We sell home appliances online and want our own round robot vacuum and mop with a laser turret. It goes to customers by parcel carrier, and every damaged or returned unit costs us most of its margin.

1. Volume is 1,000,000 a year. It is a middle-priced product, so unit cost matters, but not at the price of returns.
2. It must drive under furniture that stands 110 mm off the floor and through gaps of 400 mm. It weighs no more than 4 kg without water.
3. It vacuums and wipes in one pass, and also sweeps along walls. Suction is 2,000 Pa. It has room for at least 300 ml of dust.
4. It carries 0.29 kg of water, wets the cloth evenly and doesn't drip when parked.
5. It cleans for 2.5 hours on a charge at its everyday setting. Rated power is 58 W.
6. It travels at 0.25 m/s or faster, and crosses door thresholds 20 mm high with the mop on and the tank full.
7. It detects walls at 5 m, stops at stairs, and notices when it touches furniture, even with the turret alone.
8. It uses our charging dock: 20 V, 1.6 A, with an infrared beacon. The dock's two contacts are 80 mm apart and press up from below, 57 mm behind the robot's front edge. A full charge takes no more than 6 hours.
9. Owners empty, fill and clean it without tools. They can change worn brushes and the battery with no more than an ordinary screwdriver.
10. It ships complete and must survive normal parcel handling in its carton. The battery stays under 100 Wh, so that carriers accept it.

---

**What the thresholds, the water and the charge demand**

I design for 3.5 kg dry and 3.8 kg with a full tank, or 37 N on the floor. The worst drive case is both tyres on the edge of a 20 mm threshold. The worst case for balance is a full tank behind the wheels. Running for 2.5 hours sets the battery: four 18650 cells hold about 37 Wh and last 1.25 hours at a mean of 30 W. Eight of them would last 2.5 hours at 30 W, but all except the blower already takes 29 W at rated load. The pack therefore has eight cells of 3.4 Ah: 14.4 V × 6.8 Ah = 98 Wh, which is 2.5 hours at 39 W and stays below 100 Wh.

**Water behind, battery in front**

The main brush lies between the drive wheels, so it keeps its height as the body pitches. Ahead of the wheels it could be longer, but it would take the battery's place, and the battery balances the tank. The bin stands behind the brush, and the tank fills the rear rim.

The blower needs a short path from the bin, in the middle of the tank's space. A blower bay down to the floor would split the tank in two and cost the water under it: about 129 × 56 × 8 mm, or 58 ml of 290. So the bay hangs from the chassis and the tank passes beneath it.

The water pulls backward with 0.29 kg × 130 mm = 38 kg·mm, and the blower adds 17. The battery answers with 0.40 × 91 = 36. A sawn steel block of 30 × 46 × 25 mm, 0.27 kg, adds 27 at the front left, opposite the side brush's drive. It is dead weight, but cheap, and the mass limit allows it.

**Wheels that follow the floor**

The belly is 9 mm up, so fixed wheels would hang in the air once it rests on a 20 mm threshold. Each wheel therefore sits on an arm 57 mm long that swings down 31 degrees and drops the tyre 30 mm. The pivot is ahead of the axle and 29 mm up, so each newton of forward traction adds about 29/57 = 0.5 N on the tyre. Reversing takes as much off. A spring pulls the arm's horn with an estimated 12 N, which gives 12 × 37/57 = 8 N at each folded tyre.

The 6 W motor lies in the pivot, where it hardly moves. Three spur stages give 4 × 3.92 × 3.75 = 58.8:1, so 7,000 rpm becomes 119 rpm unloaded; the wheel needs 82 rpm for 0.3 m/s. Peak torque is 0.7 N m, at a current limit of 1.2 A. That puts 0.7/0.018 = 39 N on the last gear's teeth, or about 25 MPa at a width of 6.5 mm, module 0.8 and a form factor of 0.3, which both plastics stand briefly: acetal yields at about 60 MPa, moist nylon at about 40. Acetal and nylon gears alternate, and the side brush uses the same first and second gears.

The axle is cold-headed steel on two 686 bearings. Their boss reaches into the dished hub, so the tyre's middle lies over the hub-side bearing and doesn't overhang it.

The bumper strip, caster fork, bottom cover, brush guard and mop plate have ramps. The 20 mm caster roller couldn't climb a step as high as itself.

**Brush, air and dust**

A 12 W motor turns the brush through 10.2:1, at about 1,350 rpm. Its rated 0.05 N m takes 7 W. Brush, motor and chamber float together on pivots 60 mm ahead, about 8 mm up and 3 mm down. A silicone bellows with a 0.5 mm wall joins the moving chamber to the fixed bin well; a stiffer joint would hold the brush off the floor.

The side brush runs at about 300 rpm through 36:1. Its 0.03 N m takes 1 W of a 2 W motor.

The blower is bought with its driver: 32 W and 2,000 Pa. The bin holds about 0.20 l below its shelves and 0.25 l above them, less 0.10 l for the filter, its gasket and the flap's finger cups.

**Water on the cloth**

The tank is two clear polycarbonate mouldings welded at a seam. Its valve shuts when it is drawn out. A peristaltic pump pinches the hose when it stops; a gravity feed would need another valve. Spread over 2.5 hours, the water flows at 1.9 ml/min, so the 6 ml/min pump runs about a third of the time. Two outlets with 0.5 mm chokes share the flow.

Two rails under the chassis carry both tank and mop plate. The plate floats 2 mm up and 0.7 mm down, and leaf springs press it to the floor.

**The turret sets the height**

The laser must see over the bumper's rim at 82 mm. Its beam is at 84.5 mm, and the lower edge of each lens at 82.1 mm. Head and cap bring the top to 96.5 mm. A belt of 6:1 keeps the motor beside the hub, which leaves the hub free for the coils that pass power and data. At 300 rpm a charge means 45,000 turns, and sliding contacts would wear.

The cap slides back 2 mm against two springs and works a switch. The bumper gives 4 mm, and its slots turn a side hit into backward travel. At least one of two levers then breaks its light barrier.

**Shapes for a million a year**

Nearly all plastic parts are injection moulded, with walls near 2 mm and 0.6 degrees of draft on deep faces. Chassis, shell and bumper are PC-ABS for toughness; gear cases and gloss covers are ABS. Hooks are formed through windows where possible, which saves slides. Each trim's middle peg stands in a round hole and the others in slots, so unequal shrinkage doesn't bind them. Gaskets are die-cut, charging contacts and leaf springs stamped, and the other springs coiled. Motors, bearings, pump, sensors and battery are bought.

**Leads, assembly and repair**

Sockets stand on top of the main board, in four connector families, so that no lead fits where it would do harm. Harnesses to the rear run along the inner sides of the wheel housings, with slack at the moving arms and brush. The hose is silicone, 2 mm inside and 3 mm outside.

Wheel drives, brush module, laser, bin, tank and mop are built on benches. The chassis is filled mostly from above and closed by the shell with eight screws. Laser, bumper and lid follow, then brush module and battery from below.

Bin, filter, tank, mop and main brush come out by hand. The side brush has one screw, and the battery cover four. Changing a wheel drive means taking off the shell, which I accept for simpler housings.

**Check against the brief**

- Volume: every process suits it. Cost: not costed; parts, moulds and assembly have to be priced before release.
- Height: met, 96.5 mm. Gap: met, 350 mm across the body and 359 mm with a side-brush arm out. Mass: met, 3.5 kg dry.
- Vacuuming and wiping in one pass: met, the cloth follows the brush. Sweeping along walls: met on the right side only, where the side brush reaches 9 mm past the body.
- Suction: the blower is rated at 2,000 Pa; at the floor, to be tested. Dust room: met, about 350 ml.
- Water: met, 0.29 kg. Inside, 141 cm² × 42 mm, less 0.24 l for the blower's bay and 0.04 l for latch and plug, leaves about 0.31 l. Even wetting and dripping: to be tested.
- Running time: to be tested. It needs a mean of no more than 39 W; at 58 W the charge lasts 1.7 hours. At rated load all but the blower takes 25 + 4 = 29 W, so at the everyday setting the controller holds the blower to 39 − 29 = 10 W. Whether that cleans well enough, and whether the rest keeps within 29 W, has to be tested.
- Rated power: to be tested. Wheels and brushes take 1.75 A × 14.4 V = 25 W, and the blower 29 W at 2 A, which leaves 4 W for the rest. At the blower's full 32 W only 1 W is left, which is too little. At full suction the controller therefore slows the main brush until wheels and brushes take 58 − 32 − 4 = 22 W, or less if the rest turns out to draw more than 4 W.
- Speed: met, 0.3 m/s at 82 rpm. The 0.25 m/s asked for takes 68 rpm, and the wheels turn at 119 unloaded.
- Threshold: to be tested. On the edge the lever is √(35² − 15²) = 31.6 mm, so a peak of 0.5 N m would lift 16 N per wheel, 32 N of the 37. Caster and ramps carry a share, but it isn't known, so each wheel drive peaks at 0.7 N m (37/2 × 0.0316 = 0.58, plus a fifth for drag). Both wheels then draw 2.4 A. With the blower at 2 A the pack would have to give 5.6 A, more than its 5.5, so the controller holds the blower to 1 A during a climb. If the motor falls short of 0.7 N m in the test, a stronger one, which isn't in the model, must take its place. A tyre that climbs unaided needs a grip of 31.6/15 = 2.1, so the tread must hook on the edge.
- Walls at 5 m: to be tested. The module is rated for 6 m, but the cap's three posts hide narrow sectors, and the lenses clear the bumper's rim by only 0.1 mm, so a high rim shades their lower edge. If that costs more than the spare metre, the head must sit higher.
- Stairs: to be tested. Four cliff sensors are ahead of the wheels' axles and would leave reversing unguarded, so two more stand behind the wheels, ahead of the mop plate. They see the edge only when about 175 − 54 = 121 mm of the robot is past it. The axles are then 54 mm away from it, or 0.18 s at 0.3 m/s. Stopping within that distance, and the balance there with a full tank, have to be tested. So does their view: the mop plate's edge is only 2 mm behind their lenses, and they mustn't take it for the floor.
- Touch: met for the front half of the body, and for the turret when it is hit from ahead; to be tested at the rear, which has no bumper. To stall at 1.2 A, the wheels of a blocked robot would have to push with 2 × 0.7/0.035 = 40 N, more than its weight of 37 N, so on a smooth floor, wet or dry, they slip first. The controller therefore counts it as a touch when the wheels turn in reverse while the laser sees the robot stand still. Where the tread hooks and a wheel does stall, it draws three times its rated 0.4 A, and that jump counts too. Both limits have to be tested, and furniture light enough to be pushed along goes unnoticed.
- Dock: contacts met, 2 × 40 = 80 mm apart and 178.5 − 121 = 57.5 mm behind the front edge, on pads 12 mm long. Supply met; a receiver behind the front window takes the beacon. Charge time: to be tested; 6.8 Ah at 1.5 A takes 4.5 hours plus the final taper. At 1.2 A it would be 5.7 hours before the taper. The battery takes 16.8 V × 1.5 A = 25 W of the dock's 32.
- Care and repair by the owner: met. The battery cover also shuts in the brush module's pivots, so the robot must lie on its back when it is opened.
- Battery: met, 98 Wh. Parcel handling: to be tested. The lid has no latch, so an insert in the carton has to press it shut, and only two screws hold the steel block; their grip in a drop has to be worked out. The robot leaves the line complete with battery, tank and mop, but carton, insert and the cleaning comb that the deck has a place for aren't in the model yet.

The tests named above, the costing, the sum for the steel block's screws, the carton with its insert and the comb hold up its release.

design.py (build123d, millimetres) builds the pieces and their assembly, and ends with product, the parts list, where each made piece names the folder of its shop programs. Part 1 of 5:

FILE: design.py
"""Round robot vacuum and mop with a laser turret. x points to its right, y forward, z up; the origin is on the floor between the wheels."""

import math
from contextlib import contextmanager
from functools import cache
from itertools import groupby

from build123d import *


# Mouldings and screws
WALL = 2
THIN = 1.8  # gear cases, housings, tank
DRAFT = 0.6
LEAN = math.tan(math.radians(DRAFT))
SHUT_OFF = 3  # degrees, on edges along which the halves of a mould shut on each other
SHUT_LEAN = math.tan(math.radians(SHUT_OFF))
CORNER, THIN_CORNER, ROOT = 1, 0.8, 0.5  # radii of inside corners: between walls, between thin walls, and at the roots of ribs
PEG_SLOT = 1  # a far peg may stand so much either way of its place
GATE_DENT = 0.5  # takes up the vestige of a pin gate
LAND = 2.9  # a wall up to this depth goes without draft
PLAY = 0.3  # between mouldings that slide
GRIP = 0.04  # interference of a press fit on a knurl
SEAT = 0.08  # interference of a bearing in a moulding
GLUE = 0.06  # play of a glued seat
BIG, BIG_PILOT, BIG_HOLE, BIG_BOSS = 2.9, 2.3, 3.2, 5.8  # ISO 7049 ST2.9
SMALL, SMALL_PILOT, SMALL_HOLE, SMALL_BOSS = 2.2, 1.7, 2.5, 4.8  # ISO 7049 ST2.2
SIDES = (1, -1)  # right, left

# Body
BODY_R = 175
SKIRT_Z = 18
DECK_Z = 76
TOP_Z = 80
HEIGHT = 96.5
SHELL_END = -18.5
END_R = 3  # the top corners of shell and bumper at the gaps between them
LID_R = 160.5
SEAM = 0.8
TRIM_R = (161, 172.3)
TRIM_PEG_R, TRIM_PEG_D = 164, 2.5
REAR_PEGS = (196, 233, 270, 307, 344)
FRONT_PEGS = (2, 46, 90, 134, 178)
STEP_R, STEP_Z = 151, 72  # the deck steps down under the bumper

# Vents and grille; angles from the rear
VENT_Z, VENT_PITCH, VENT_H = 71, 4.2, 2.4
VENTS = ((22, 32), (33, 43), (44, 54))
VENT_FADE = 13
GRILLE_START = 57
GRILLE_ENDS = (66, 67.7, 69, 69.7, 70.2, 70.5, 70.5, 70.2, 69.7, 69, 67.7, 66)
GRILLE_OPEN = 62
VENT_DRAW = 45  # the way their slides draw
NOTCH_X, NOTCH_Y, NOTCH_Z = 16, -169, 70  # finger recess over the tank's latch

# Chassis
FLOOR_Z, FLAT_R = 11, 140
LEDGE_Z, LEDGE_R = 20.5, 154
RIM_R, RIM_T, RIM_Z = 167, 3.5, 70
FLOOR_T, CROSS_RIB_Y = 3, -37.5  # the floor ahead of the cross rib, the wells on it, and the roof of the tank bay
RIB, GUSSETS = 1.6, (-4, 184)
CHASSIS_R = 172.5
BULKHEAD_Y, BULKHEAD_X = -96.8, 141.5  # its front face, and half of its width at the floor
ROOF_Z = 59.5
DRAIN_D, CHASSIS_DRAIN, SHELL_DRAIN = 6, (0, -50), (0, 6)  # drilled where the sprues stood
BAY_X, BAY_R, BAY_Z = 62, 158.4, 25
TOWER_Z, TOWER_D = 65, 11
TOWERS = [(s * x, y) for x, y in ((24, 158), (80, 72), (159, -33), (75, -142)) for s in SIDES]
PACK = (135, 38, 38)  # eight 18650 cells
PACK_Y = 91
PACK_TOP = FLOOR_Z + PACK[2] + PLAY + WALL
PACK_PLUG = (-20, 30)  # x and z of the socket in its rear face
COVER_SCREWS, SUNK_HEAD = [(s * x, y) for x, y in ((92, 72), (77, 103)) for s in SIDES], 4.4
COVER_Y, COVER_RAMP = (30, 113.5), 6
WEIGHT, WEIGHT_ANGLE, WEIGHT_R, WEIGHT_Z, WEIGHT_SCREW, WEIGHT_HOLE = (30, 46, 25), 134.5, 143, 24, 15, 3.4  # counterweight to the tank and the side brush's drive
PAD_X, PAD_Y, PAD_W, PAD_L, PAD_T, PAD_LEG, PAD_H, PAD_EYE = 40, 121, 16, 12, 0.4, 7, 6, 4
CLIFF_R, CLIFF, CLIFF_EAR, CLIFF_SEAT = 158, (7, 16, 10), 11.5, 25.5
CLIFF_ANGLES = (-20, 9, 66, 114, 171, 200)  # the first and the last stand behind the wheels and guard reversing
EYE_Z, EYE_SCREW_R, EYE_W = 47.5, 151, 16  # wall sensor and dock receiver
WALL_EYE, DOCK_EYE = 31, 90
HALLS, HALL_REACH = ((-54, -106, 42, 90), (-101, -67, 17, -90)), 7  # x, y, z and heading of the sensors for filter and mop
MAGNET = (6, 5)
SPEAKER_ANGLE, SPEAKER_R, SPEAKER_Z, SPEAKER_D = -23.6, 170, 50, 28

# Boards
BOARD_X, BOARD_Y, BOARD_Z, BOARD_T, BOARD_CORNER = 63, (77, 151), 57, 1.6, 14
BOARD_SCREWS = [(s * x, y) for x, y in ((57, 84), (15, 146)) for s in SIDES]
SOCKETS = {  # JST XH, PH and ZH and Molex PicoBlade, so that no lead fits where it would do harm. All stand on top, and the last four under the hatch in the deck
    "right wheel": (56, 97), "left wheel": (-56, 97), "right sensors": (55, 130), "left sensors": (-55, 130), "side brush": (56, 112), "pump": (47, 84), "speaker": (47, 92),
    "blower": (-47, 85.5), "presence": (-47, 98), "dock": (0, 146), "charge": (26, 146), "battery": (-53, 114), "main brush": (-25, 83),
    "laser": (0, 85), "laser motor": (38, 85), "cap switch": (-38, 85), "keys": (0, 100)}
HATCH, LEAD_SLIT = (46, 80, 112), 6  # half width, rear and front edge; the leads from the turret are laid in from above
SOCKET_H = 6
KEYBOARD, KEYBOARD_Z, KEYBOARD_SCREW, KEY_X, KEY_H, KEY_TRAVEL, KEY_PLAY = (70, 20), 68, 30, 12, 5, 0.3, 0.3

# Top
TURRET_Y = 31
RING_R = (44.5, 51)
RING_T = 1
CAP_R, CAP_FLAT_R, COLLAR_R = 40.5, 37.5, 42
SCAN_Z = (79, 87)
POST_X, POST_Y, FRONT_POST = 31, -21, 5
CAP_TRAVEL, CAP_FOOT = 2, 74  # the cap gives way backward when it meets furniture
CAP_TAB_X, CAP_TAB_W, CAP_LUG_Y, CAP_LUG_Z = 22, 10, 26, 67.5
CAP_SPRING_X, CAP_SEAT_Y, CAP_SPRING_Z, CAP_SWITCH = 48, 9, 71.6, (-48.5, 41, 66)
PLATE = ((51, -17), (73, 4), (73, 31), (64, 36), (64, 66), (52, 78))  # half of the turret plate's outline
PLATE_SCREWS = [(s * x, y) for x, y in ((56, 66), (60, 33)) for s in SIDES]
BUTTON_Y, BUTTON_L, BUTTON_W = 126, 44, 15
HINGE_X, HINGE_Y, HINGE_Z, HINGE_W, HINGE_PIN = 81, 44, 74, 11, 4
NECK_R, SPOKE = (14.8, 19), 4.4
HINGE_POCKET_Y = (12, 50)
LID_OPEN = 90
HINGE_PAD, HINGE_PAD_SQUEEZE = (6, 9, 2), 0.6
LID_RESTS = [(s * 60, -130) for s in SIDES]
PANEL_HOOKS, PANEL_CATCH, PANEL_BARB = ((105, 88, 0), (-105, 88, 180), (38, 140, 90), (-38, 140, 90)), 70, 0.7  # x, y and way of each barb; its height and reach
PANEL_SCREWS, PANEL_SEAT = [(s * (HINGE_X + k * 10.5), 36.5) for s in SIDES for k in SIDES], 69.5  # on both sides of each lid stop
RESET = (64, -12)
TOOL_X, TOOL_Y, TOOL_DEPTH = 47, (-150, -104), 5

# Bin well and bin
WELL_X, WELL_Y, SHELF_Z, WELL_FLARE = 106.5, (-93, -20), 49, 10
DEEP_X, DEEP_Z = 82, 15.5
LABEL_FIELD, LABEL_Y = (120, 14), -75
KEEPER_X, KEEPER_Y, KEEPER_Z, KEEPER_FIELD = 9, -15.8, 62, 22  # notch for the bin's latch, in a shallow field
WELL_PAD_X, WELL_PAD, WELL_LEDGE = 38, (14, 6), -31  # the bin rests on them, under the inlet
BIN_WALL = 1.6
BIN_TOP = 75.6
BIN_RIM, RIM_X, BIN_PEGS = 69.5, 97, [(x, -85) for x in (-70, 0, 70)]
SEAL_T, GASKET_T = 1.5, 2.2  # the gap that a seal closes; foam that is squeezed to it
INLET = (80, 50, 23)  # lower width, upper width, height
INLET_SHIFT, INLET_FLAP_T, INLET_FLAP_OPEN = WALL / 2, 0.5, 45  # the window's inner mouth lies so far up the slope
BIN_LATCH_X, BIN_LATCH_Y, BIN_LATCH_BITE, BIN_LATCH_OPEN = 6, (-19, -17.8), 0.7, 6.5
OUTLET_X, OUTLET_Z = 24, (30.5, 41)
FILTER, FILTER_Y, FILTER_GASKET = (130, 10, 52), -82.3, 3  # it leans with the bin's back
FLAP_Y, FLAP_Z, FLAP_GASKET = -90, 73.6, 3
FLAP_HOOK_X, FLAP_HOOK_Y, FLAP_HOOK_Z = (100.3, 101.5, 102.6), (-50, -38), (54, 62.5)  # back, face and barb; sides; tip and catch

# Bumper
BUMPER_END, BUMPER_Z, BUMPER_T, BUMPER_TRAVEL = -9.5, (20, 82), 2.5, 4
LIP_R, LIP_Z, LIP_START = 178.5, (26, 31), 15.5
FLANGE_R = 157
WINDOW_Y, WINDOW_Z, WINDOW_H, WINDOWS = (47, 98.5), 53.5, 9.5, (25, 90)
PANE_L, PANE_H, PANE_T = 70, 16.5, 1.6
PANE_ANGLE = 12.1  # from a pane's middle to the ribs beside it
STRIP_R, STRIP_T = 164, 2.5
STRIP_SCREW_R, STRIP_SCREWS = 175.3, (24, 40, 56, 72, 108, 124, 140, 156)
STRIP_RAMP, STRIP_RISE, STRIP_TOP, STRIP_START = 168, 20.8, 22.6, 19  # under the lip it rides up a 20 mm threshold: foot, edge, top and first angle
GUIDE_R, GUIDE_D, GUIDES = 159.5, 3, (0, 52, 128, 180)
BUMPER_SWAY = (3, 1.7)  # a hit from the side moves it so far across and back
SKID_R, SKIDS = 159.5, (15, 55, 125, 165)  # the bumper's flange rides on them
LEVER_X, LEVER_Y, LEVER_Z, LEVER_T = 30, 146, 33, 3
NOSE_X, FLAG_X, FLAG_L, LEVER_SPRING_X, LEVER_SEAT_Y, BARRIER_Y, BARRIER_Z, BARRIER_PEG = 66, 46, 9.7, 58, 126, 129.5, 29, 6
PIVOT_D = 4.4  # posts that a lever or latch rides on

# Gear cases. z = 0 is the face that the motor seats on
CASE_SPLIT, CASE_H = 10, 16.3
GEAR_ROOM = 2.5  # from the tips of the teeth to the outside
GEAR_PIN, GEAR_PIN_L, GEAR_PIN_HOLE = 2, 16, 1.97
SHIFT = 0.3  # pinions gain it, wheels lose it
LAYER = (3, 10, 14)  # last stage; second stage
FIRST_LAYER = (5, 9)
FIRST_GEAR = ((0.5, 48), (0.6, 13))  # module and teeth of its wheel and of its pinion
SECOND_GEAR = ((0.6, 51), (0.8, 12))
WHEEL_TRAIN = (((0.5, 12), FIRST_GEAR[0]), (FIRST_GEAR[1], SECOND_GEAR[0]), (SECOND_GEAR[1], (0.8, 45)))
SIDE_TRAIN = (((0.5, 16), FIRST_GEAR[0]), (FIRST_GEAR[1], SECOND_GEAR[0]), (SECOND_GEAR[1], (0.8, 37)))
BRUSH_TRAIN = (((0.6, 14), (0.6, 62)), ((0.8, 13), (0.8, 30)))
WHEEL_WAYS, SIDE_WAYS, BRUSH_WAYS = (180, 180, 180), (185, 270, 225), (-30, -24)  # from each shaft to the next, output first
WHEEL_EARS = ((-41, 19.2), (-22, -21.3), (24, 0))
SIDE_EARS = ((-37, 9.5), (-47, -27.5), (18.8, 8.7))
BRUSH_EARS, BRUSH_MOTOR_TURN = ((-14.2, -11.2), (6.6, -31.5), (37, 1.7)), -45
SIDE_EAR_Z, BRUSH_EAR_Z = 1, 4  # where their ears begin
CAN_D, CAN_BOSS, CAN_SHAFT, CAN_SCREW_X = 27.7, 10, 2.3, 8  # RS-385 face, M2.5 holes 16 apart; the wheel and side motors are ordered with it too
WHEEL_CAN, BRUSH_CAN, SIDE_CAN, LASER_CAN = (24.4, 30.8), (CAN_D, 37.8), (24.4, 22), (24.4, 12.3)  # diameter, length
ENCODER_PLUG = 8.8  # from a wheel motor's axis to its socket

# Drive wheels. Each arm trails from its pivot, so that traction presses the tyre onto the floor
WHEEL_R, WHEEL_X, WHEEL_W, RIM_D, TREAD, BLOCKS = 35, 111, 17, 60, 2, 20
ARM_X, PIVOT_Z, ARM_DROP = 129.5, 29, 31
COLLAR_D, COLLAR_L, TRUNNION_D = 28.4, 22, 8
HORN_L, HORN_W, HORN_T, HORN_EYE, HORN_FOOT = 40, 8, 3.5, 37, (11.5, 22)
HOUSING_X, HOUSING_Y = (107.8, 148.6), (-41, 73.6)
HOUSING_SCREWS = ((139, 77.2), (152.2, -20), (118, -44.6))
SPRING_HOOK_Y = -36
AXLE_D, AXLE_HEAD, AXLE_HEX, AXLE_Z = 6, 10, 5, (-18.5, -15.5, 3, 12, 14)  # hexagons for hub and gear; where head, shank, hexagon and tip begin and end
AXLE_BEARINGS = (-3, -12.5)
HORN_PEG, HORN_PEG_D, HORN_PEG_Z = (-2, 34), 4, 0.5  # works the drop switch
SWITCH_AT, SWITCH_PITCH, SWITCH_H, PLUNGER_X, SWITCH_TRAVEL, SWITCH_PRESSED = (127.6, 36.4), 6.5, 5.8, 4.1, 2, 1.3

# Caster
CASTER_Y, CASTER_R, CASTER_ROOF, SLEEVE_TOP = 138, 19.5, 30.5, 46
SWIVEL_D, SWIVEL_Z, SWIVEL_FLANGE, SWIVEL_BEAD = 10, (29, 48.5), 14, 0.35  # the bush; it pulls out from below with the caster
SLEEVE_MOUTH, SLEEVE_TAPER = 10.8, 1.3  # the bead passes the roof freely, and spreads only the slit sleeve above it
ROLLER_D, ROLLER_W, TRAIL = 20, 14, 7
FORK_Z, FORK_TOE = 13, (1, 4.5)  # the edge of its dome; y and z where its ramp of 45 degrees begins
STEM_D, STEM_Z, STEM_TOP, STEM_HEAD, STEM_GROOVE = 5, 23, 51.5, (8, 1.5), (4, 0.75)
STEM_PLAY = 0.5  # from the bush to the clip's groove; the robot's weight takes it up

# Main brush
BRUSH_R, BRUSH_X, BRUSH_TWIST = 20, 78, 60
CORE_HEX, CORE_WALL, SLEEVE_D, DRIVE_SQUARE = 16, 1.5, 21, 6.5
SOCKET_FLOOR = 7.5  # in the drive gear; the roller's square end bears on it
ROW_FOOT, ROW_NECK, CHANNEL = (4, 1.2), 2, (6.6, 13)  # a bristle row's foot and neck; width and outer radius of the channel that holds it
CARRIER_X, MOUTH_Z, CHAMBER_Y, CHAMBER_TOP = 87, 5, (-28, 22.5), 41.5
FACET = 21.5  # the chamber's sloping face, from the brush's axis
THROAT, THROAT_AT = (72, 44, 17), -5.3
BELLOWS_H, BELLOWS_WALL, BELLOWS_BEAD = 16, 0.5, (0.6, 0.9)  # silicone of 30 Shore A, so that the carrier floats under its own weight
FLOAT_Y, FLOAT_Z, FLOAT_PIN, FLOAT_LIFT, FLOAT_DROP = 60, 13.7, 5, 7.5, 3
GUARD_T, GUARD_HOOK_X, GUARD_BITE, GUARD_NOSE = 2.4, 54, 0.7, (80, 24, 45.5, 10.2)  # the nose: half width, where it begins, y and z of its tip
GUARD_ROOT_X, GUARD_CUP = 32, (18, 14, 12.5)  # each latch: the root of its arm; width, depth and top of its finger cup
SCRAPER_Y, SCRAPER_W, SCRAPER_Z, SCRAPER_STUDS = -21.5, 8, 1, [(x, 0) for x in range(-70, 71, 28)]

# Side brush
SIDE_AT = (114, 92)
SIDE_ARMS, SIDE_R, SIDE_KNEE, SIDE_FIRST = 5, 70, 39, 276
SIDE_CASE_Z, SIDE_HUB_Z, SIDE_HEX = 40, (4, 10), 4.8
BUSH, SIDE_BUSHES = (6, 9, 4), (-2, 14.5)  # bore, outside, length; where the two stand in the gear case

TRAY_Z = 59
TRAY = ((40, -11), (58, 7), (58, 26), (54, 30), (60, 42), (60, 56), (44, 72))
LASER_SCREWS = [(s * x, y) for x, y in ((36, -31), (30, 33)) for s in SIDES]
LASER_MOTOR, LASER_MOTOR_SCREW = (44, 18), 8.5  # RF-300 face: M2 holes 17 apart
LASER_BEARING_Z, ROTOR_Z, HEAD_R, BEAM_Z, HEAD_TOP = 64, 71.5, 35, 84.5, 92
BELT_D, BELT_Z, BELT_R = 1.5, 66, (27.3, 4.55)
LENS_X, LENS_D = 15, 4.8  # both apertures look over the bumper
HOOD_SCREWS = [(s * 15, -15.5) for s in SIDES]
RANGER_SCREWS, RANGER_Z, TOOTH_EYE = [(s * 21, -6) for s in SIDES], 76, (19.3, 8.5)
COIL = (16, 9, 2)

# Blower and pump
BLOWER_Y, BLOWER_R, BLOWER_Z, BLOWER_EYE = -127.5, 26.5, 45.5, 26
BLOWER_SCREWS = ((33, 15), (-33, 15), (30, -15))
BLOWER_PLUG, BAFFLE_GAP = (-19, 8), -120
DUCT_Y, DUCT_TOP = -96, 44
PUMP_AT, PUMP_Z, PUMP_EAR = (130, -86.5), 30, 12.5
PORT_X, PORT_Z = 91, 18.2
NOZZLES, TEE_Z, TEE_L = [(s * 88, -74) for s in SIDES], 22, 8
CHOKE_D = 0.5  # each nozzle's bore widens from this, so that the two share the water evenly

# Tank
TANK_Y, TANK_Z, TANK_SEAM, TANK_TOP = -99.5, 13, 22, 58.6
TONGUE_X, TONGUE_L, TONGUE_T, TONGUE_TAPER, SLOT_FLARE = (100, 110), 18, 3, (6, 1.8), 1.2
FILL_R, FILL_ANGLE, FILL, PLUG_Z = 158, -50.5, (38, 15), 33
FILL_TAB, FILL_DISH = (24, 10), (29, 31, 14, 5)  # the plug's pull tab, and the finger dish under it
POCKET_X, POCKET_Z = 29, 28
LATCH_Z, LATCH_TRAVEL, LATCH_POST_X, LATCH_POST_Y, WING_Z = (43.7, 55.6), 3, 21.5, -166.8, (49, 51)
LATCH_SLEEVE_Z, LATCH_BITE, LATCH_RAMP = (40, 55.6), 2, 5.6
GRIP_X = 25

# Mop
MOP_R, MOP_Y, MOP_Z, MOP_RIM, MOP_FLOAT, MOP_DROP = 174, -62, (1, 3), 12.6, 2, 0.7
MOP_NOTCH_X, MOP_NOTCH_Y = 21, -161
MOP_NOSE = (-69, 4.4)  # where its front edge begins to rise, and how high
RAIL_X, RAIL_WEB, RAIL_Z, RAIL_RAMP = 70, 3, (5, 6.6), 20  # the two rails carry the tank on their webs and the mop on their flanges
RAIL_FLANGES, MOP_HOOKS = ((-94, -68), (-131, -99.2)), ((-93, -73), (-130, -112))
CATCH_Y, CATCH_W, CATCH_TRAVEL, CATCH_POSTS, CATCH_TIP, CATCH_SEAT, CATCH_TOP = -89, 18, 3, (112, 138), 118, 94, 8.7
CATCH_SPRING_Z, CATCH_PEG = 5.4, (7, 2.4, 2)  # the peg reaches through the spring into its trough, and keeps it captive
LEAF_AT, LEAF_Z, LEAF_W, LEAF_T, LEAF_ANGLE, LEAF_PEG = (45, -137), 7.2, 8, 0.25, 15, 5.5
TAPES, TAPE = [(s * x, y) for x, y in ((33, -76), (122, -76), (33, -148)) for s in SIDES], (56, 12, 0.6)  # four hold the cloth's leading edge


# Outlines in the XY plane


def polar(r, angle):
    return r * math.cos(math.radians(angle)), r * math.sin(math.radians(angle))


def both(half):
    """An outline from its right half."""
    return [*half, *[(-x, y) for x, y in reversed(half)]]


def outline(points, r=0):
    turn = sum(a[0] * b[1] - a[1] * b[0] for a, b in zip(points, [*points[1:], points[0]]))
    face = Face(Wire.make_polygon(points if turn > 0 else points[::-1]))
    return face.fillet_2d(r, face.vertices()) if r else face


def rect(x0, x1, y0, y1, r=0):
    return outline([(x0, y0), (x1, y0), (x1, y1), (x0, y1)], r)


def centred(w, h, r=0, at=(0, 0)):
    return rect(at[0] - w / 2, at[0] + w / 2, at[1] - h / 2, at[1] + h / 2, r)


def disc(d, at=(0, 0)):
    return Face(Wire.make_circle(d / 2, Plane((*at, 0))))


def hexagon(across):
    return outline([polar(across / math.sqrt(3), 60 * k) for k in range(6)])


def hull(circles, grow=0):
    """A taut band round circles (x, y, r)."""
    circles, spans = [(Vector(x, y), r + grow) for x, y, r in circles], []
    for a, ra in circles:
        for b, rb in circles:
            if (b - a).length > abs(ra - rb) + 1e-6:
                way = math.degrees(math.atan2((b - a).Y, (b - a).X) - math.acos((ra - rb) / (b - a).length))
                out = Vector(polar(1, way))
                if all(c.dot(out) + rc < a.dot(out) + ra + 1e-6 for c, rc in circles):
                    spans.append((way % 360, a + out * ra, b + out * rb, b, rb))
    spans.sort(key=lambda span: span[0])
    edges = []
    for (way, start, end, centre, r), following in zip(spans, [*spans[1:], spans[0]]):
        middle = centre + Vector(polar(r, way + (following[0] - way) % 360 / 2))
        edges += [Edge.make_line(start, end), Edge.make_three_point_arc(end, middle, following[1])]
    return Face(Wire(edges))


def slot(a, b, w):
    return hull([(*a, w / 2), (*b, w / 2)])


def stadium(length, w, at=(0, 0)):
    return slot((at[0] - (length - w) / 2, at[1]), (at[0] + (length - w) / 2, at[1]), w)


def path(*steps):
    """A closed outline through points (x, y); a pair of points is an arc through the first to the second."""
    edges, here = [], steps[0]
    for step in [*steps[1:], steps[0]]:
        bent = isinstance(step[0], tuple)
        edges.append(Edge.make_three_point_arc(here, *step) if bent else Edge.make_line(here, step))
        here = step[1] if bent else step
    return Face(Wire(edges))


def behind(y):
    return rect(-200, 200, -200, y)


def ahead(y):
    return rect(-200, 200, y, 200)


def grown(face, by):
    return Face(face.outer_wire().offset_2d(by, kind=Kind.INTERSECTION))


def radiused(face, r, *corners):
    """The outline with those of its corners rounded."""
    return face.fillet_2d(r, [face.vertices().sort_by_distance((*corner, 0))[0] for corner in corners])


def peg_holes(pegs, d):
    """The middle peg stands in a round hole, the others in slots that point at it, so that two mouldings may shrink unlike."""
    middle = pegs[len(pegs) // 2]
    ways = {at: math.degrees(math.atan2(at[1] - middle[1], at[0] - middle[0])) for at in pegs if at != middle}
    return [disc(d, middle), *(Pos(*at) * Rot(0, 0, way) * stadium(d + 2 * PEG_SLOT, d) for at, way in ways.items())]


def teeth(module, count, shift):
    """A spur gear of 20 degrees, with one tooth on +x."""
    pressure = math.radians(20)
    base, tip, root = module * count / 2 * math.cos(pressure), module * (count / 2 + 1 + shift), module * (count / 2 - 1.25 + shift)

    def flank(r, middle, side):
        roll = math.acos(min(base / r, 1))
        half = (math.pi / 2 + 2 * shift * math.tan(pressure) - 0.09) / count + math.tan(pressure) - pressure - math.tan(roll) + roll
        return polar(r, middle + side * math.degrees(half))

    steps = []
    for middle in (360 * k / count for k in range(count)):
        steps += [flank(root, middle, -1), (flank((tip + root) / 2, middle, -1), flank(tip, middle, -1)),
                  flank(tip, middle, 1), (flank((tip + root) / 2, middle, 1), flank(root, middle, 1))]
    return path(*steps)


# Features


def raised(sketch, z0, z1, draft=DRAFT, on=Plane.XY):
    """The sketch drawn from z0 to z1; it narrows on the way by its draft."""
    solids = []
    for face in (f for item in (sketch if isinstance(sketch, list) else [sketch]) for f in item.faces()):
        solid = Solid.extrude(face.moved(Pos(0, 0, z0)), (0, 0, z1 - z0))
        if draft > DRAFT or draft and abs(z1 - z0) > LAND:
            walls = [f for f in solid.faces() if abs(f.normal_at().Z) < 0.01]
            solid = solid.draft(walls, Plane((0, 0, z0), z_dir=(0, 0, z1 - z0)), draft)
        solids.append(on * solid)
    return solids[0] if len(solids) == 1 else solids


def turned(profile, start=0, end=360):
    """A profile (r, z) turned about z."""
    return Solid.revolve(Plane.XZ * (profile if isinstance(profile, Face) else outline(profile)), end - start, Axis.Z).rotate(Axis.Z, start)


def lofted(*sections):
    """Straight flanks through sections (face, z)."""
    return Solid.make_loft([face.outer_wire().moved(Pos(0, 0, z)) for face, z in sections], ruled=True)


def level(shapes, z):
    """The edges or faces that lie at that height."""
    return [shape for shape in shapes if max(abs(shape.bounding_box().min.Z - z), abs(shape.bounding_box().max.Z - z)) < 0.01]


def rounded(solid, z, r=CORNER):
    """The solid with its edges at that height rounded; cut from a piece, it leaves round inside corners."""
    return solid.fillet(r, level(solid.edges(), z))


def rooted(solid, z, sunk, r=CORNER):
    """The solid with a fillet where it meets a wall at that height; the fillet's foot is sunk so far into the wall."""
    section = (solid & Face.make_rect(500, 500, Plane.XY.offset(z))).faces()[0]
    footed = (solid + raised(grown(section.moved(Pos(0, 0, -z)), r + 0.2), z, z + sunk, 0)).solid()
    return footed.fillet(r, [edge for face in level(footed.faces(), z) for wire in face.inner_wires() for edge in wire.edges()])


waiting = []


@contextmanager
def features():
    """Features keep their order, but each run of pads or of pockets reaches the part in one step."""
    waiting.append([])
    yield
    for mode, run in groupby(waiting.pop(), key=lambda feature: feature[0]):
        add([solid for _, solids in run for solid in solids], mode=mode)


def join(solids, mode=Mode.ADD):
    solids = [solid for item in (solids if isinstance(solids, list) else [solids]) for solid in item.solids()]
    if waiting:
        waiting[-1].append((mode, solids))
    else:
        add(solids, mode=mode)


def cut(solids):
    join(solids, Mode.SUBTRACT)


def pad(*feature, **words):
    join(raised(*feature, **words))


def pocket(*feature, **words):
    cut(raised(*feature, **words))


def keep(*feature, **words):
    join(raised(*feature, **words), Mode.INTERSECT)


def bosses(places, d, z0, z1, draft=DRAFT):
    """Round bosses from z0, d across at z1."""
    pad([disc(d + 2 * abs(z1 - z0) * math.tan(math.radians(draft)), at) for at in places], z0, z1, draft)


def holes(places, d, z0, z1, draft=0, **words):
    pocket([disc(d, at) for at in places], z0, z1, draft, **words)


def seat(d, floor, mouth, grip=LAND):
    """A bore that grips on a straight land; the rest of its depth is a lead-in."""
    land = floor + math.copysign(grip, mouth - floor)
    cut(turned([(0, floor), (d / 2, floor), (d / 2, land), (d / 2 + 0.3, mouth), (0, mouth)]))


def spigot(d, root, tip):
    """A pin that grips on a straight land; the rest of its length is a lead-in."""
    land = root + math.copysign(LAND, tip - root)
    join(turned([(0, root), (d / 2, root), (d / 2, land), (d / 2 - 0.3, tip), (0, tip)]))


def mirrored(face):
    """A sketch on the right and its twin on the left."""
    return [face, face.mirror(Plane.YZ)]


def radial(angle):
    """An upright plane through the robot's axis whose normal points outward at that angle."""
    return Plane((0, 0, 0), x_dir=(*polar(1, angle + 90), 0), z_dir=(*polar(1, angle), 0))


# Sizes that follow from those above


def shafts(train, ways):
    """Centres of a gear train, the motor's first; the output is the origin."""
    centres = [Vector(0, 0)]
    for ((module, small), (_, large)), way in zip(train[::-1], ways):
        centres.insert(0, centres[0] + Vector(polar(module * (small + large) / 2, way)))
    return [(c.X, c.Y) for c in centres]


def meshed(train, ways):
    """Where each shaft of the train stands, turned so that its teeth mesh; the motor's first."""
    turns = [0]
    for ((_, small), (_, large)), way in zip(train[::-1], ways):
        turns.insert(0, way + 180 + large / small * (way - turns[0]) + 180 / small)
    return [Pos(*at) * Rot(0, 0, turn) for at, turn in zip(shafts(train, ways), turns)]


def rooms(train, ways, motor_r):
    radii = [motor_r, *(module * (count / 2 + 1 - SHIFT) + GEAR_ROOM for _, (module, count) in train)]
    return [(*at, r) for at, r in zip(shafts(train, ways), radii)]


def on_arm(along, up, drop=0):
    """The robot's y and z of a point on a wheel arm, measured from its pivot."""
    turned_by = Vector(along, up).rotate(Axis.Z, ARM_TILT - drop)
    return Vector(PIVOT_Y - turned_by.X, PIVOT_Z + turned_by.Y)


def wall_r(z):
    """The outside of shell, tank and bumper at that height."""
    return BODY_R - (z - SKIRT_Z) * LEAN


UNDER_DECK, UNDER_LID = DECK_Z - WALL, TOP_Z - WALL
WHEEL_ROOMS = rooms(WHEEL_TRAIN, WHEEL_WAYS, COLLAR_D / 2 + 0.3)
SIDE_ROOMS = rooms(SIDE_TRAIN, SIDE_WAYS, 13.5)
BRUSH_ROOMS = rooms(BRUSH_TRAIN, BRUSH_WAYS, 7.5)
HOUSING_TOP = WHEEL_R + WHEEL_ROOMS[-1][2] + THIN  # the folded arm rests under its roof
ARM_L = -shafts(WHEEL_TRAIN, WHEEL_WAYS)[0][0]
ARM_TILT = math.degrees(math.asin((WHEEL_R - PIVOT_Z) / ARM_L))
PIVOT_Y = polar(ARM_L, ARM_TILT)[0]
HORN_X = ARM_X + CASE_SPLIT - HORN_T / 2
HORN_TIP = on_arm(HORN_W / 2, HORN_EYE)  # where the spring pulls
ARMS = {s: Plane((s * ARM_X, 0, WHEEL_R), x_dir=(0, *polar(1, 180 - ARM_TILT)), z_dir=(s, 0, 0)).location for s in SIDES}
SIDE_DRIVE = Plane((*SIDE_AT, SIDE_CASE_Z), x_dir=(1, 0, 0), z_dir=(0, 0, -1)).location
SIDE_SCREWS = [(SIDE_AT[0] + x, SIDE_AT[1] - y) for x, y in SIDE_EARS]
BRUSH_DRIVE = Plane((-CARRIER_X, 0, BRUSH_R), x_dir=(0, 1, 0), z_dir=(-1, 0, 0)).location
BRUSH_AXIS = Plane((0, 0, BRUSH_R), x_dir=(0, 1, 0), z_dir=(1, 0, 0)).location
SLOPE = Plane((0, 0, BRUSH_R), x_dir=(1, 0, 0), z_dir=(0, -1, 1))  # square to the air's way from brush to bin
RAMP = FACET + WALL + BELLOWS_H + WALL  # the well's sloping wall, from the brush's axis
TURRET = Pos(0, TURRET_Y)
NOSE_Y = math.sqrt((wall_r(LEVER_Z + LEVER_T) - BUMPER_T - 2.5) ** 2 - NOSE_X ** 2)
FILL_AT = Rot(0, 0, FILL_ANGLE + 90) * Pos(0, -FILL_R)
SPEAKER_AT = radial(SPEAKER_ANGLE).location * Pos(0, SPEAKER_Z, SPEAKER_R - 0.1 - (SPEAKER_Z - LEDGE_Z) * LEAN) * Rot(-DRAFT, 0, 0)  # against its cradle
WEIGHT_AT = Rot(0, 0, WEIGHT_ANGLE) * Pos(WEIGHT_R, 0)
WEIGHT_SCREWS = [tuple((WEIGHT_AT * Pos(0, s * WEIGHT_SCREW)).position)[:2] for s in SIDES]
CLIFFS = [Rot(0, 0, a) * Pos(CLIFF_R, 0, LEDGE_Z) for a in CLIFF_ANGLES]
CLIFF_SCREWS = [tuple((at * Pos(0, CLIFF_EAR)).position)[:2] for at in CLIFFS]
MAGNET_AT = (HALLS[1][0], HALLS[1][1] - HALL_REACH)
FILTER_MAGNET = (HALLS[0][0], HALLS[0][2] - DEEP_Z - 3)  # x and height in the filter
PLUNGER_TIP = on_arm(*HORN_PEG, ARM_DROP).X - HORN_PEG_D / 2 + 0.1 + SWITCH_PRESSED - SWITCH_AT[1]  # from a switch's screws
CAP_SWITCH_SCREWS = [(CAP_SWITCH[0] + s * SWITCH_PITCH / 2, CAP_SWITCH[1]) for s in SIDES]
GUARD_LATCH_Y = CHAMBER_Y[1] + WALL + 1.2
CATCH_HEEL = CATCH_POSTS[0] - 4
TEE_RISE = TEE_Z - FLOOR_Z - WALL
STEM_GROOVE_Z = SWIVEL_Z[1] + STEM_PLAY


# Chassis and covers


def floor_line(lift=0):
    """The chassis's underside (r, z), or a line so far above it."""
    return [(0, FLOOR_Z + lift), (FLAT_R - 0.3 * lift, FLOOR_Z + lift), (LEDGE_R - 0.3 * lift, LEDGE_Z + lift), (300, LEDGE_Z + lift)]


def under_floor(lift):
    return turned([*floor_line(lift), (300, -20), (0, -20)])


def rail_windows():
    """The steel that forms the top of each mop rail comes down through these: two in the floor, the others in the roof of the tank bay."""
    (front, rear), top = RAIL_FLANGES, UNDER_DECK
    flange = lambda span: mirrored(rect(RAIL_X, RAIL_X + 4.4, span[0] - PLAY, span[1] + PLAY))
    web = mirrored(rect(RAIL_X - RAIL_WEB + 0.1, RAIL_X + 0.5, rear[0] - PLAY, rear[1] + PLAY))
    along_bulkhead = lambda windows: [window & raised(behind(BULKHEAD_Y - WALL), 0, top, -DRAFT) for window in windows]
    return (raised(flange(front), RAIL_Z[1], FLOOR_Z + WALL, -SHUT_OFF) + along_bulkhead(raised(flange((rear[0], rear[1] - 0.1)), RAIL_Z[1], top, -SHUT_OFF)),
            along_bulkhead(raised(web, TANK_Z - 3.2, top, -SHUT_OFF)))


def between_bulkhead_ends():
    """The ends of the bulkhead lean in, and so do the corners of the tank bay's roof."""
    return raised(outline(both([(BULKHEAD_X + FLOOR_Z * SHUT_LEAN, 0), (BULKHEAD_X - (TOP_Z - FLOOR_Z) * SHUT_LEAN, TOP_Z)])), 0, 200, 0, Plane.XZ)


def tongue_slot(flare=0):
    """Where the tank's right tongue passes the bulkhead (x, z)."""
    return rect(TONGUE_X[0] - PLAY - flare, TONGUE_X[1] + PLAY + flare, TANK_SEAM - 0.1 - flare / 2, TANK_SEAM + TONGUE_T + PLAY + flare)


def guide_slot():
    """The room of a bumper pin. The springs centre it in the point; a hit from the side drives it back along a flank."""
    across, back = BUMPER_SWAY
    return hull([(x, y, GUIDE_D / 2 + 0.04) for x, y in ((0, 0), (across, -back), (-across, -back), (0, -BUMPER_TRAVEL))])


def housing_web(at, inset):
    """From a housing's screw to its wall."""
    return at, (min(at[0], HOUSING_X[1] - inset), max(HOUSING_Y[0] + inset, min(at[1], HOUSING_Y[1] - inset)))


def wheel_bay(inset=0):
    return rect(HOUSING_X[0] + inset, HOUSING_X[1] - inset, HOUSING_Y[0] + inset, HOUSING_Y[1] - inset, 4 - inset)


def saddles():
    """Bores for a wheel arm's collar and trunnion, on the right."""
    return [raised(disc(COLLAR_D + 0.1, (PIVOT_Y, PIVOT_Z)), HOUSING_X[0] - 1, HOUSING_X[0] + 4, 0, Plane.YZ),
            raised(disc(TRUNNION_D + PLAY, (PIVOT_Y, PIVOT_Z)), HOUSING_X[1] - 4, HOUSING_X[1] + 1, 0, Plane.YZ)]


def bay_plan(grow=0, front=BULKHEAD_Y - 1):
    return disc(2 * (BAY_R + grow)) & rect(-BAY_X - grow, BAY_X + grow, -200, front)


def plug_way():
    """The pack's plug slides up in this."""
    return raised(centred(13.5, 9.5, at=(PACK_PLUG[0], PACK_Y - PACK[1] / 2 - 3)), PACK_PLUG[1] + 6, FLOOR_Z, -SHUT_OFF)


def bulkhead_roots():
    """Fillets where the bulkhead stands on the floor, and where the blower's bay hangs on its back."""
    beside = lambda x: raised(rect(-x, x, BULKHEAD_Y - 5, BULKHEAD_Y + 3), FLOOR_Z + 1, BAY_Z, 0)
    over_floor = (beside(BULKHEAD_X - 2) - raised(behind(BULKHEAD_Y), FLOOR_Z, ROOF_Z) - under_floor(WALL)).solid()
    under_bay = (beside(BAY_X - 1) & raised(behind(BULKHEAD_Y - WALL), FLOOR_Z, ROOF_Z)).solid()
    foot = [edge for edge in over_floor.edges() if edge.center().Y < BULKHEAD_Y and edge.bounding_box().max.Z < BAY_Z - 1]
    head = [max(level(under_bay.edges(), BAY_Z), key=lambda edge: edge.center().Y)]
    return [over_floor - over_floor.fillet(CORNER, foot), under_bay - under_bay.fillet(CORNER, head)]

def make_chassis(drilled=True):
    top, roof = FLOOR_Z + FLOOR_T, ROOF_Z + FLOOR_T
    pack = centred(PACK[0] + 2, PACK[1] + 2, 2, (0, PACK_Y))
    hoods = rect(TONGUE_X[0] - PLAY, TONGUE_X[1] + PLAY, BULKHEAD_Y + 0.2, TANK_Y + TONGUE_L + 1)
    hood_top = TANK_SEAM + TONGUE_T + PLAY
    inside, rim_lean, rim_root = RIM_R - RIM_T, (RIM_Z - LEDGE_Z) * LEAN, (RIM_R - RIM_T + FLOOR_T * LEAN, LEDGE_Z + FLOOR_T)
    rim = outline([(inside - 1.5, LEDGE_Z), (RIM_R, LEDGE_Z), (RIM_R - rim_lean, RIM_Z), (inside + rim_lean, RIM_Z), rim_root, (inside - 1.5, rim_root[1])])
    with BuildPart() as chassis, features():
        # tank bay, with the blower's bay hanging in it
        join(raised(disc(2 * CHASSIS_R) & behind(BULKHEAD_Y), FLOOR_Z, roof) & between_bulkhead_ends())
        cut(rounded(raised(behind(BULKHEAD_Y - WALL), FLOOR_Z, ROOF_Z), ROOF_Z))
        join(rooted(raised(bay_plan(), roof, BAY_Z), ROOF_Z, 0.5) & raised(behind(BULKHEAD_Y - 1), roof, BAY_Z))
        pad([rect(-138, -BAY_X + 1, BULKHEAD_Y - 2.1, BULKHEAD_Y - 0.55), rect(BAY_X - 1, 108, BULKHEAD_Y - 2.1, BULKHEAD_Y - 0.55)], roof, UNDER_DECK - PLAY)  # exhaust baffles
        pad(mirrored(rect(RAIL_X - RAIL_WEB - 4.5, RAIL_X + 9.5, BULKHEAD_Y - 1.8, BULKHEAD_Y + 1)), FLOOR_Z, UNDER_DECK - PLAY)  # the bulkhead is thicker at the rails' roots
        pocket(centred(4, 6, at=(BAFFLE_GAP, BULKHEAD_Y - 1.6)), UNDER_DECK, roof + 1)  # for the leads of blower and filter sensor
        cut(rounded(raised(bay_plan(-WALL + 0.15, BULKHEAD_Y + 4), UNDER_DECK, BAY_Z + WALL), BAY_Z + WALL))
        pocket(rect(-NOTCH_X - 3, NOTCH_X + 3, -180, NOTCH_Y + LATCH_RAMP + 3), ROOF_Z, roof)
        bosses([(x, BLOWER_Y + y) for x, y in BLOWER_SCREWS], SMALL_BOSS, BAY_Z + WALL, BLOWER_Z)
        pad(mirrored(rect(BLOWER_R + 0.7, BLOWER_R + 2.2, BLOWER_Y, BLOWER_Y + 8)) + [centred(12, 1.4, at=(0, BLOWER_Y - BLOWER_R - 1.4))], BAY_Z + WALL, BAY_Z + WALL + 2.5)  # locate the duct
        pad(rect(1.7 - BLOWER_R, BLOWER_R - 1.7, BULKHEAD_Y - 1, DUCT_Y + 0.1), FLOOR_Z + 1.5, OUTLET_Z[0])  # sill that the duct's gasket bears on
        # rim behind the bumper
        join(turned(radiused(rim, CORNER, rim_root), -90, 270) & raised(ahead(SHELL_END - 2.5), LEDGE_Z, RIM_Z))
        pocket([Rot(0, 0, a) * centred(10, EYE_W + 1.4, at=(RIM_R - 2, 0)) for a in (WALL_EYE, DOCK_EYE)], RIM_Z, EYE_Z)
        cut(raised(centred(PANE_L + 4, 16, at=(0, RIM_R)), RIM_Z, WINDOW_Z - PANE_H / 2 - 1) - raised(disc(2 * RIM_R - 1), LEDGE_Z, RIM_Z))  # room for the front pane when the bumper is hit
        pocket(mirrored(centred(8, 18, at=(NOSE_X, LEVER_Y + 7))), RIM_Z, LEVER_Z - 1)
        holes([SIDE_AT], 2 * SIDE_ROOMS[-1][2] + 1.5, RIM_Z, LEDGE_Z + WALL, DRAFT)  # room for the side brush's gear case
        pocket(mirrored(Rot(0, 0, 26) * centred(10, 15, at=(RIM_R - 2, 0))), RIM_Z, PIVOT_Z)  # and for the corners of the wheel housings
        # wells and towers
        join(rooted(raised(grown(pack, FLOOR_T), FLOOR_Z, PACK_TOP), top, -0.5))
        pad(disc(2 * (CASTER_R + 2 + FLOOR_T), (0, CASTER_Y)), FLOOR_Z, CASTER_ROOF + WALL)
        pad(rect(-8.6, 8.6, PACK_Y + PACK[1] / 2 + 2, CASTER_Y - CASTER_R + 2), FLOOR_Z, CASTER_ROOF + WALL)  # where the two wells meet
        bosses([(0, CASTER_Y)], SWIVEL_D + 3, CASTER_ROOF, SLEEVE_TOP)
        join([rooted(bay, top, -1.5) for bay in raised(mirrored(wheel_bay(-0.2)), FLOOR_Z, PIVOT_Z)])
        pad(mirrored(rect(TONGUE_X[0] - 2.1, TONGUE_X[1] + 2.1, BULKHEAD_Y - 1, TANK_Y + TONGUE_L + 2.8)), FLOOR_Z, hood_top + WALL)
        pad(mirrored(rect(CARRIER_X + 0.5, CARRIER_X + 8.5, FLOAT_Y - 4.6, FLOAT_Y + 4.6)), FLOOR_Z, FLOAT_Z + 4.6)
        pad([Rot(0, 0, a) * centred(CLIFF[0] + 2.8, CLIFF[1] + 2.8, 2, (CLIFF_R, 0)) for a in CLIFF_ANGLES], LEDGE_Z, CLIFF_SEAT - 0.2)
        bosses(CLIFF_SCREWS, SMALL_BOSS, LEDGE_Z, CLIFF_SEAT)
        bosses(TOWERS[:-2], TOWER_D, FLOOR_Z, TOWER_Z)
        bosses(TOWERS[-2:], TOWER_D - 1.4, ROOF_Z + 1, TOWER_Z)
        # ribs
        pad([Rot(0, 0, a) * rect(LEDGE_R, RIM_R - 1.5, -RIB / 2 - 0.2, RIB / 2 + 0.2) for a in GUSSETS], LEDGE_Z, EYE_Z - 2)
        pad(rect(90.5, 90.5 + WALL, CROSS_RIB_Y + 0.5, COVER_Y[0]), FLOOR_Z, LEDGE_Z + 4)
        join(rooted(raised(rect(-BAY_X - 22, 90.5 + WALL, CROSS_RIB_Y, CROSS_RIB_Y + RIB), FLOOR_Z, LEDGE_Z + 4), FLOOR_Z + WALL, -0.5))
        pad(mirrored(rect(PACK[0] / 2 + 2, HOUSING_X[0] + 3, HOUSING_Y[1] - 2.4, HOUSING_Y[1] - 2.4 + RIB)) + mirrored(rect(14, 14 + RIB, PACK_Y + PACK[1] / 2 + 2, CASTER_Y - 17)), FLOOR_Z, LEDGE_Z + 1)
        # screw bosses and posts
        bosses(WEIGHT_SCREWS, BIG_BOSS + 0.6, FLOOR_Z, WEIGHT_Z)
        pad([WEIGHT_AT * centred(WEIGHT[0] - 4, RIB, at=(0, s * WEIGHT_SCREW)) for s in SIDES], FLOOR_Z, WEIGHT_Z)
        housing_screws = [(s * x, y) for x, y in HOUSING_SCREWS for s in SIDES]
        pump_screws = [(PUMP_AT[0] + s * PUMP_EAR, PUMP_AT[1]) for s in SIDES]
        levers, barriers = [(s * LEVER_X, LEVER_Y) for s in SIDES], [(s * FLAG_X, BARRIER_Y) for s in SIDES]
        side_seat = SIDE_CASE_Z - CASE_SPLIT - WALL
        bosses(housing_screws, BIG_BOSS, FLOOR_Z, PIVOT_Z)
        pad([f for at in HOUSING_SCREWS for f in mirrored(slot(*housing_web(at, 1), 2))], FLOOR_Z, PIVOT_Z - 1)
        bosses(COVER_SCREWS, SMALL_BOSS, FLOOR_Z, LEDGE_Z + 1)
        bosses(SIDE_SCREWS, SMALL_BOSS - 0.6, FLOOR_Z, side_seat)
        bosses(pump_screws, SMALL_BOSS, FLOOR_Z, PUMP_Z)
        bosses(BOARD_SCREWS[:2], SMALL_BOSS, PACK_TOP - 1, BOARD_Z)
        bosses(BOARD_SCREWS[2:], SMALL_BOSS - 0.4, CASTER_ROOF + 1, BOARD_Z)
        bosses([polar(EYE_SCREW_R, WALL_EYE)], SMALL_BOSS - 0.4, FLOOR_Z, EYE_Z)
        bosses([polar(EYE_SCREW_R, DOCK_EYE)], SMALL_BOSS - 0.4, CASTER_ROOF + 1, EYE_Z)
        bosses(levers, 6.4, FLOOR_Z, LEVER_Z - 0.1)
        bosses(levers, PIVOT_D, LEVER_Z - 0.1, LEVER_Z + LEVER_T + 0.2)
        bosses(barriers, SMALL_BOSS, FLOOR_Z, BARRIER_Z)
        bosses([(x, y + BARRIER_PEG) for x, y in barriers], 3.4, FLOOR_Z, BARRIER_Z)
        bosses([(x, y + BARRIER_PEG) for x, y in barriers], 1.6, BARRIER_Z, BARRIER_Z + 1.2)
        for (x, y, z, _), floor in zip(HALLS, (BAY_Z + 1, FLOOR_Z)):
            bosses([(x, y)], SMALL_BOSS, floor, z)
        cup = rect(LEVER_SPRING_X - 4.8, LEVER_SPRING_X + 4.8, LEVER_SEAT_Y - 2.2, LEVER_SEAT_Y + 6) - rect(LEVER_SPRING_X - 2.6, LEVER_SPRING_X + 2.6, LEVER_SEAT_Y + 0.25, 200)
        pad(mirrored(cup), FLOOR_Z, LEVER_Z + 5)
        cradle = centred(5.4, SPEAKER_D + 3.2, at=(SPEAKER_R - 1.2, 0)) - centred(2.2, SPEAKER_D, at=(SPEAKER_R - 1, 0)) - centred(8, SPEAKER_D - 5.2, at=(SPEAKER_R - 1, 0))
        pad(Rot(0, 0, SPEAKER_ANGLE) * cradle, LEDGE_Z, SPEAKER_Z + 3)
        pad(Rot(0, 0, SPEAKER_ANGLE) * centred(4, 1.8, at=(SPEAKER_R - 1.5, 0)), LEDGE_Z, SPEAKER_Z - SPEAKER_D / 2)
        # floor
        cut(under_floor(WALL / 2) & raised(ahead(BULKHEAD_Y - WALL - 1), 0, BAY_Z - 1, 0))
        plan = (disc(2 * RIM_R) & ahead(BULKHEAD_Y - WALL)) + (disc(2 * CHASSIS_R) & rect(-200, 200, BULKHEAD_Y - WALL, SHELL_END - 2.5))
        join((under_floor(WALL) - under_floor(0)) & raised(plan, 0, LEDGE_Z + 3, 0))
        join((under_floor(FLOOR_T) - under_floor(WALL / 2)) & raised(disc(2 * RIM_R - RIM_T) & ahead(CROSS_RIB_Y + RIB / 2), 0, LEDGE_Z + 4, 0))
        join(bulkhead_roots())
        # rails, and lugs for the mop's catches
        flange_windows, web_windows = rail_windows()
        (_, nose), (tail, _) = RAIL_FLANGES
        cut(web_windows)
        web = outline([(nose + RAIL_RAMP, FLOOR_Z), (nose, RAIL_Z[0]), (tail - 1, RAIL_Z[0]), (tail - 1, TANK_Z - 3.4), (tail + 7, TANK_Z - 0.1), (nose + RAIL_RAMP, TANK_Z - 0.1)])
        join([raised(f, TANK_Z, RAIL_Z[0]) & raised(web, -100, 100, 0, Plane.YZ) for f in mirrored(rect(RAIL_X - RAIL_WEB, RAIL_X + 0.2, tail, nose + RAIL_RAMP + 1))])
        pad([f for span in RAIL_FLANGES for f in mirrored(rect(RAIL_X - 1, RAIL_X + 4, *span))], RAIL_Z[1], RAIL_Z[0])
        for span, foot in (((BULKHEAD_Y - 1.8, CATCH_Y - 3.7), RAIL_Z[1]), ((CATCH_Y - 5, CATCH_Y + 19), FLOOR_Z + 0.2)):
            join([raised(f, LEDGE_Z, foot) & under_floor(1) for f in mirrored(rect(CATCH_TIP + 1.9, CATCH_TIP + 4.9, *span))])
        # hollows and openings
        cut(flange_windows)
        cut(rounded(raised(pack, FLOOR_Z, PACK_TOP - WALL), PACK_TOP - WALL))
        cut(plug_way())
        cut(rounded(raised(disc(2 * CASTER_R + 4, (0, CASTER_Y)), FLOOR_Z, CASTER_ROOF), CASTER_ROOF))
        holes([(0, CASTER_Y)], SLEEVE_MOUTH, CASTER_ROOF, SLEEVE_TOP, SLEEVE_TAPER)
        pocket(centred(SWIVEL_D + 6, 1.6, at=(0, CASTER_Y)), SLEEVE_TOP, CASTER_ROOF + WALL)  # slit, so that the bush's bead can pass
        pocket(mirrored(wheel_bay(THIN - 0.2)), PIVOT_Z, FLOOR_Z)
        cut([s for bore in saddles() for s in (bore, bore.mirror(Plane.YZ))])
        pocket(mirrored(hoods), FLOOR_Z, hood_top)
        mouth = Plane.XZ * lofted((tongue_slot(SLOT_FLARE), -BULKHEAD_Y + WALL + 0.2), (tongue_slot(), -BULKHEAD_Y + 0.4))
        cut([mouth, mouth.mirror(Plane.YZ), *raised(mirrored(tongue_slot()), -BULKHEAD_Y - 1, -TANK_Y, 0, Plane.XZ)])
        holes([(PORT_X, PORT_Z)], 5, -BULKHEAD_Y - 1, -TANK_Y, on=Plane.XZ)
        brush_gap = [(-105, -35), (90, -35), (90, COVER_Y[0] + 1), (96, COVER_Y[0] + 1), (96, 54), (CARRIER_X + 0.5, 54), (CARRIER_X + 0.5, 65), (-CARRIER_X - 0.5, 65), (-CARRIER_X - 0.5, 54), (-105, 54)]
        pocket(outline(brush_gap), FLOOR_Z, top, 0)
        bearing = slot((FLOAT_Y, FLOAT_Z), (FLOAT_Y, 0), FLOAT_PIN + PLAY)
        cut([raised(bearing, s * CARRIER_X, s * (CARRIER_X + 6.5), 0, Plane.YZ) for s in SIDES])
        holes(TOWERS[:-2], 7.4, FLOOR_Z, TOWER_Z - WALL, DRAFT)
        holes(TOWERS[-2:], 6.4, ROOF_Z, TOWER_Z - WALL, DRAFT)
        holes(TOWERS, BIG_HOLE, TOWER_Z - WALL, TOWER_Z)
        pocket([Rot(0, 0, a) * centred(CLIFF[0] + PLAY, CLIFF[1] + PLAY, 1, (CLIFF_R, 0)) for a in CLIFF_ANGLES], LEDGE_Z, CLIFF_SEAT, 0)
        pocket([Pos(*polar(GUIDE_R, a)) * guide_slot() for a in GUIDES], LEDGE_Z, LEDGE_Z + FLOOR_T, 0)
        pocket([centred(1, PAD_LEG + 0.2, at=(s * (PAD_X + k * (PAD_W - 0.8) / 2), PAD_Y)) for s in SIDES for k in SIDES], FLOOR_Z, top, 0)
        holes([SIDE_AT], 12.6, FLOOR_Z, LEDGE_Z + FLOOR_T, DRAFT)
        holes(NOZZLES, 4.5, FLOOR_Z, top)
        if drilled:
            holes([CHASSIS_DRAIN], DRAIN_D, FLOOR_Z, top)
        # pilots
        holes(housing_screws, BIG_PILOT, PIVOT_Z, LEDGE_Z)
        holes(WEIGHT_SCREWS, BIG_PILOT, WEIGHT_Z, WEIGHT_Z - 8.6)
        holes(CLIFF_SCREWS, SMALL_PILOT, CLIFF_SEAT, LEDGE_Z)
        for x, y, z, _ in HALLS:
            holes([(x, y)], SMALL_PILOT, z, z - 6)
        holes(levers, SMALL_PILOT, LEVER_Z + LEVER_T + 1, LEVER_Z - 5)
        holes(COVER_SCREWS, SMALL_PILOT, FLOOR_Z, LEDGE_Z + 1)
        holes(SIDE_SCREWS, SMALL_PILOT, side_seat, LEDGE_Z + 1.5)
        holes(pump_screws, SMALL_PILOT, PUMP_Z, LEDGE_Z + 1.5)
        holes(barriers, SMALL_PILOT, BARRIER_Z, BARRIER_Z - 8)
        holes(BOARD_SCREWS[:2], SMALL_PILOT, BOARD_Z, PACK_TOP - 0.5)
        holes(BOARD_SCREWS[2:], SMALL_PILOT, BOARD_Z, BOARD_Z - 8)
        holes([polar(EYE_SCREW_R, a) for a in (WALL_EYE, DOCK_EYE)], SMALL_PILOT, EYE_Z, EYE_Z - 8)
        holes([(x, BLOWER_Y + y) for x, y in BLOWER_SCREWS], SMALL_PILOT, BLOWER_Z, BLOWER_Z - 9)
    return chassis.part


def make_bottom_cover():
    (y0, y1), face = COVER_Y, FLOOR_Z - WALL
    plan = lambda back: outline([(-86.5, y0), (99, y0), (99, 76 - back), (82, y1 - back), (-82, y1 - back), (-99, 76 - back), (-99, 50), (-86.5, 50)], 2)
    sink = turned([(0, face), (SUNK_HEAD / 2, face), (SUNK_HEAD / 2, face + 0.2), (0, face + 0.2 + SUNK_HEAD / 2)])
    with BuildPart() as cover, features():
        join(lofted((plan(COVER_RAMP), face), (plan(0), FLOOR_Z - 0.6)))  # its front edge is a ramp
        pad(plan(0), FLOOR_Z - 0.6, FLOOR_Z)
        pocket(rect(-GUARD_NOSE[0] - 1, GUARD_NOSE[0] + 1, 0, GUARD_NOSE[2] + 1.5, 2), face, FLOOR_Z)
        pad([centred(PACK[0] - 8, 1.5, at=(0, PACK_Y + s * (PACK[1] / 2 + 0.05))) for s in SIDES], FLOOR_Z, FLOOR_Z + 2)  # lips that enter the battery well
        pocket(centred(90, 36, 3, (0, 72)), face, face + 0.3)  # label field
        holes(COVER_SCREWS, SMALL_HOLE, face, FLOOR_Z)
        cut([Pos(*at) * sink for at in COVER_SCREWS])
    return cover.part


def ramp(offset):
    """All that lies on the brush's side of the bin well's sloping wall, or so far beyond it."""
    return raised(centred(300, 200), RAMP + offset, RAMP - 60, 0, SLOPE)


def trapezoid(size, grow=0):
    low, high, tall = size
    return outline([(-low / 2 - 1.7 * grow, THROAT_AT - tall / 2 - grow), (low / 2 + 1.7 * grow, THROAT_AT - tall / 2 - grow),
                    (high / 2 + 0.6 * grow, THROAT_AT + tall / 2 + grow), (-high / 2 - 0.6 * grow, THROAT_AT + tall / 2 + grow)], 3 + grow)


def upright_window(size, offset):
    """A trapezoid opening in a sloping wall so far from the brush's axis, cut along z."""
    return Solid.extrude((SLOPE.offset(offset) * trapezoid(size)).moved(Pos(0, 0, -4)), (0, 0, 8))


def well(grow, back, floor, slope, r, top=DECK_Z):
    """The bin's well, grown sideways and forward by grow and backward by back; floor and slope shift those faces. Its floor, slope and shelves meet the walls with the radius r."""
    y0, y1, flare = WELL_Y[0] - back, WELL_Y[1] + grow, math.tan(math.radians(WELL_FLARE))
    wing, deep, shelf, bottom = WELL_X + grow, DEEP_X + grow, SHELF_Z - grow, DEEP_Z + floor
    half = [(deep - (shelf - bottom) * LEAN, bottom), (deep, shelf), (wing - (DECK_Z - shelf) * flare, shelf), (wing + (top - DECK_Z) * flare, top)]
    tub = ((raised(outline(both(half)), 0, 100, 0, Plane.XZ) & raised(rect(-120, 120, y0, y1), DECK_Z, 0)) - ramp(slope)).solid()
    return tub.fillet(r, [edge for edge in tub.edges() if edge.bounding_box().max.Z < BIN_RIM])


def vent_cutters(side):
    """The through slots and the blind grooves on one side."""
    plane = radial(-90 + side * VENT_DRAW)

    def bar(start, end, row, round_start=True, round_end=True):
        a, b = (side * BODY_R * math.sin(math.radians(angle - VENT_DRAW)) for angle in (start, end))
        z, r = VENT_Z - row * VENT_PITCH, VENT_H / 2
        first, last = a + side * r * round_start, b - side * r * round_end
        shape = path((first, z + r), ((a, z), (first, z - r)) if round_start else (first, z - r), (last, z - r), ((b, z), (last, z + r)) if round_end else (last, z + r))
        return raised(shape, 140, 180, 0, plane)

    inner = turned([(0, SKIRT_Z), (wall_r(SKIRT_Z) - WALL - 0.5, SKIRT_Z), (wall_r(TOP_Z) - WALL - 0.5, TOP_Z), (0, TOP_Z)], 180, 360)
    through = [bar(*vent, row) for vent in VENTS for row in range(3)]
    if side > 0:
        through += [bar(GRILLE_OPEN, end - 0.45, row, False, False) for row, end in enumerate(GRILLE_ENDS) if 1 < row < 10]
    skin = raised(disc(2 * BODY_R - 1.6), SKIRT_Z, TOP_Z)
    grooves = [bar(GRILLE_START if row > 2 else VENTS[-1][1] + 0.5, end, row, row > 2) - skin for row, end in enumerate(GRILLE_ENDS)]
    fading = [bar(VENT_FADE, VENTS[0][0] - 0.3, row, False, False) - raised(disc(336, (0, -6.5)), 0, TOP_Z, 0) for row in range(3)]
    return [s - inner for s in through], grooves + fading


def tank_opening():
    half = math.sqrt(BODY_R ** 2 - (TANK_Y + 0.8) ** 2)
    return raised(outline(both([(half + 0.3, 0), (half - 0.4, ROOF_Z - 0.3)]), 4), -TANK_Y - 6, 180, 0, Plane.XZ)


def outlet_window():
    return centred(2 * OUTLET_X, OUTLET_Z[1] - OUTLET_Z[0], 2, (0, sum(OUTLET_Z) / 2))
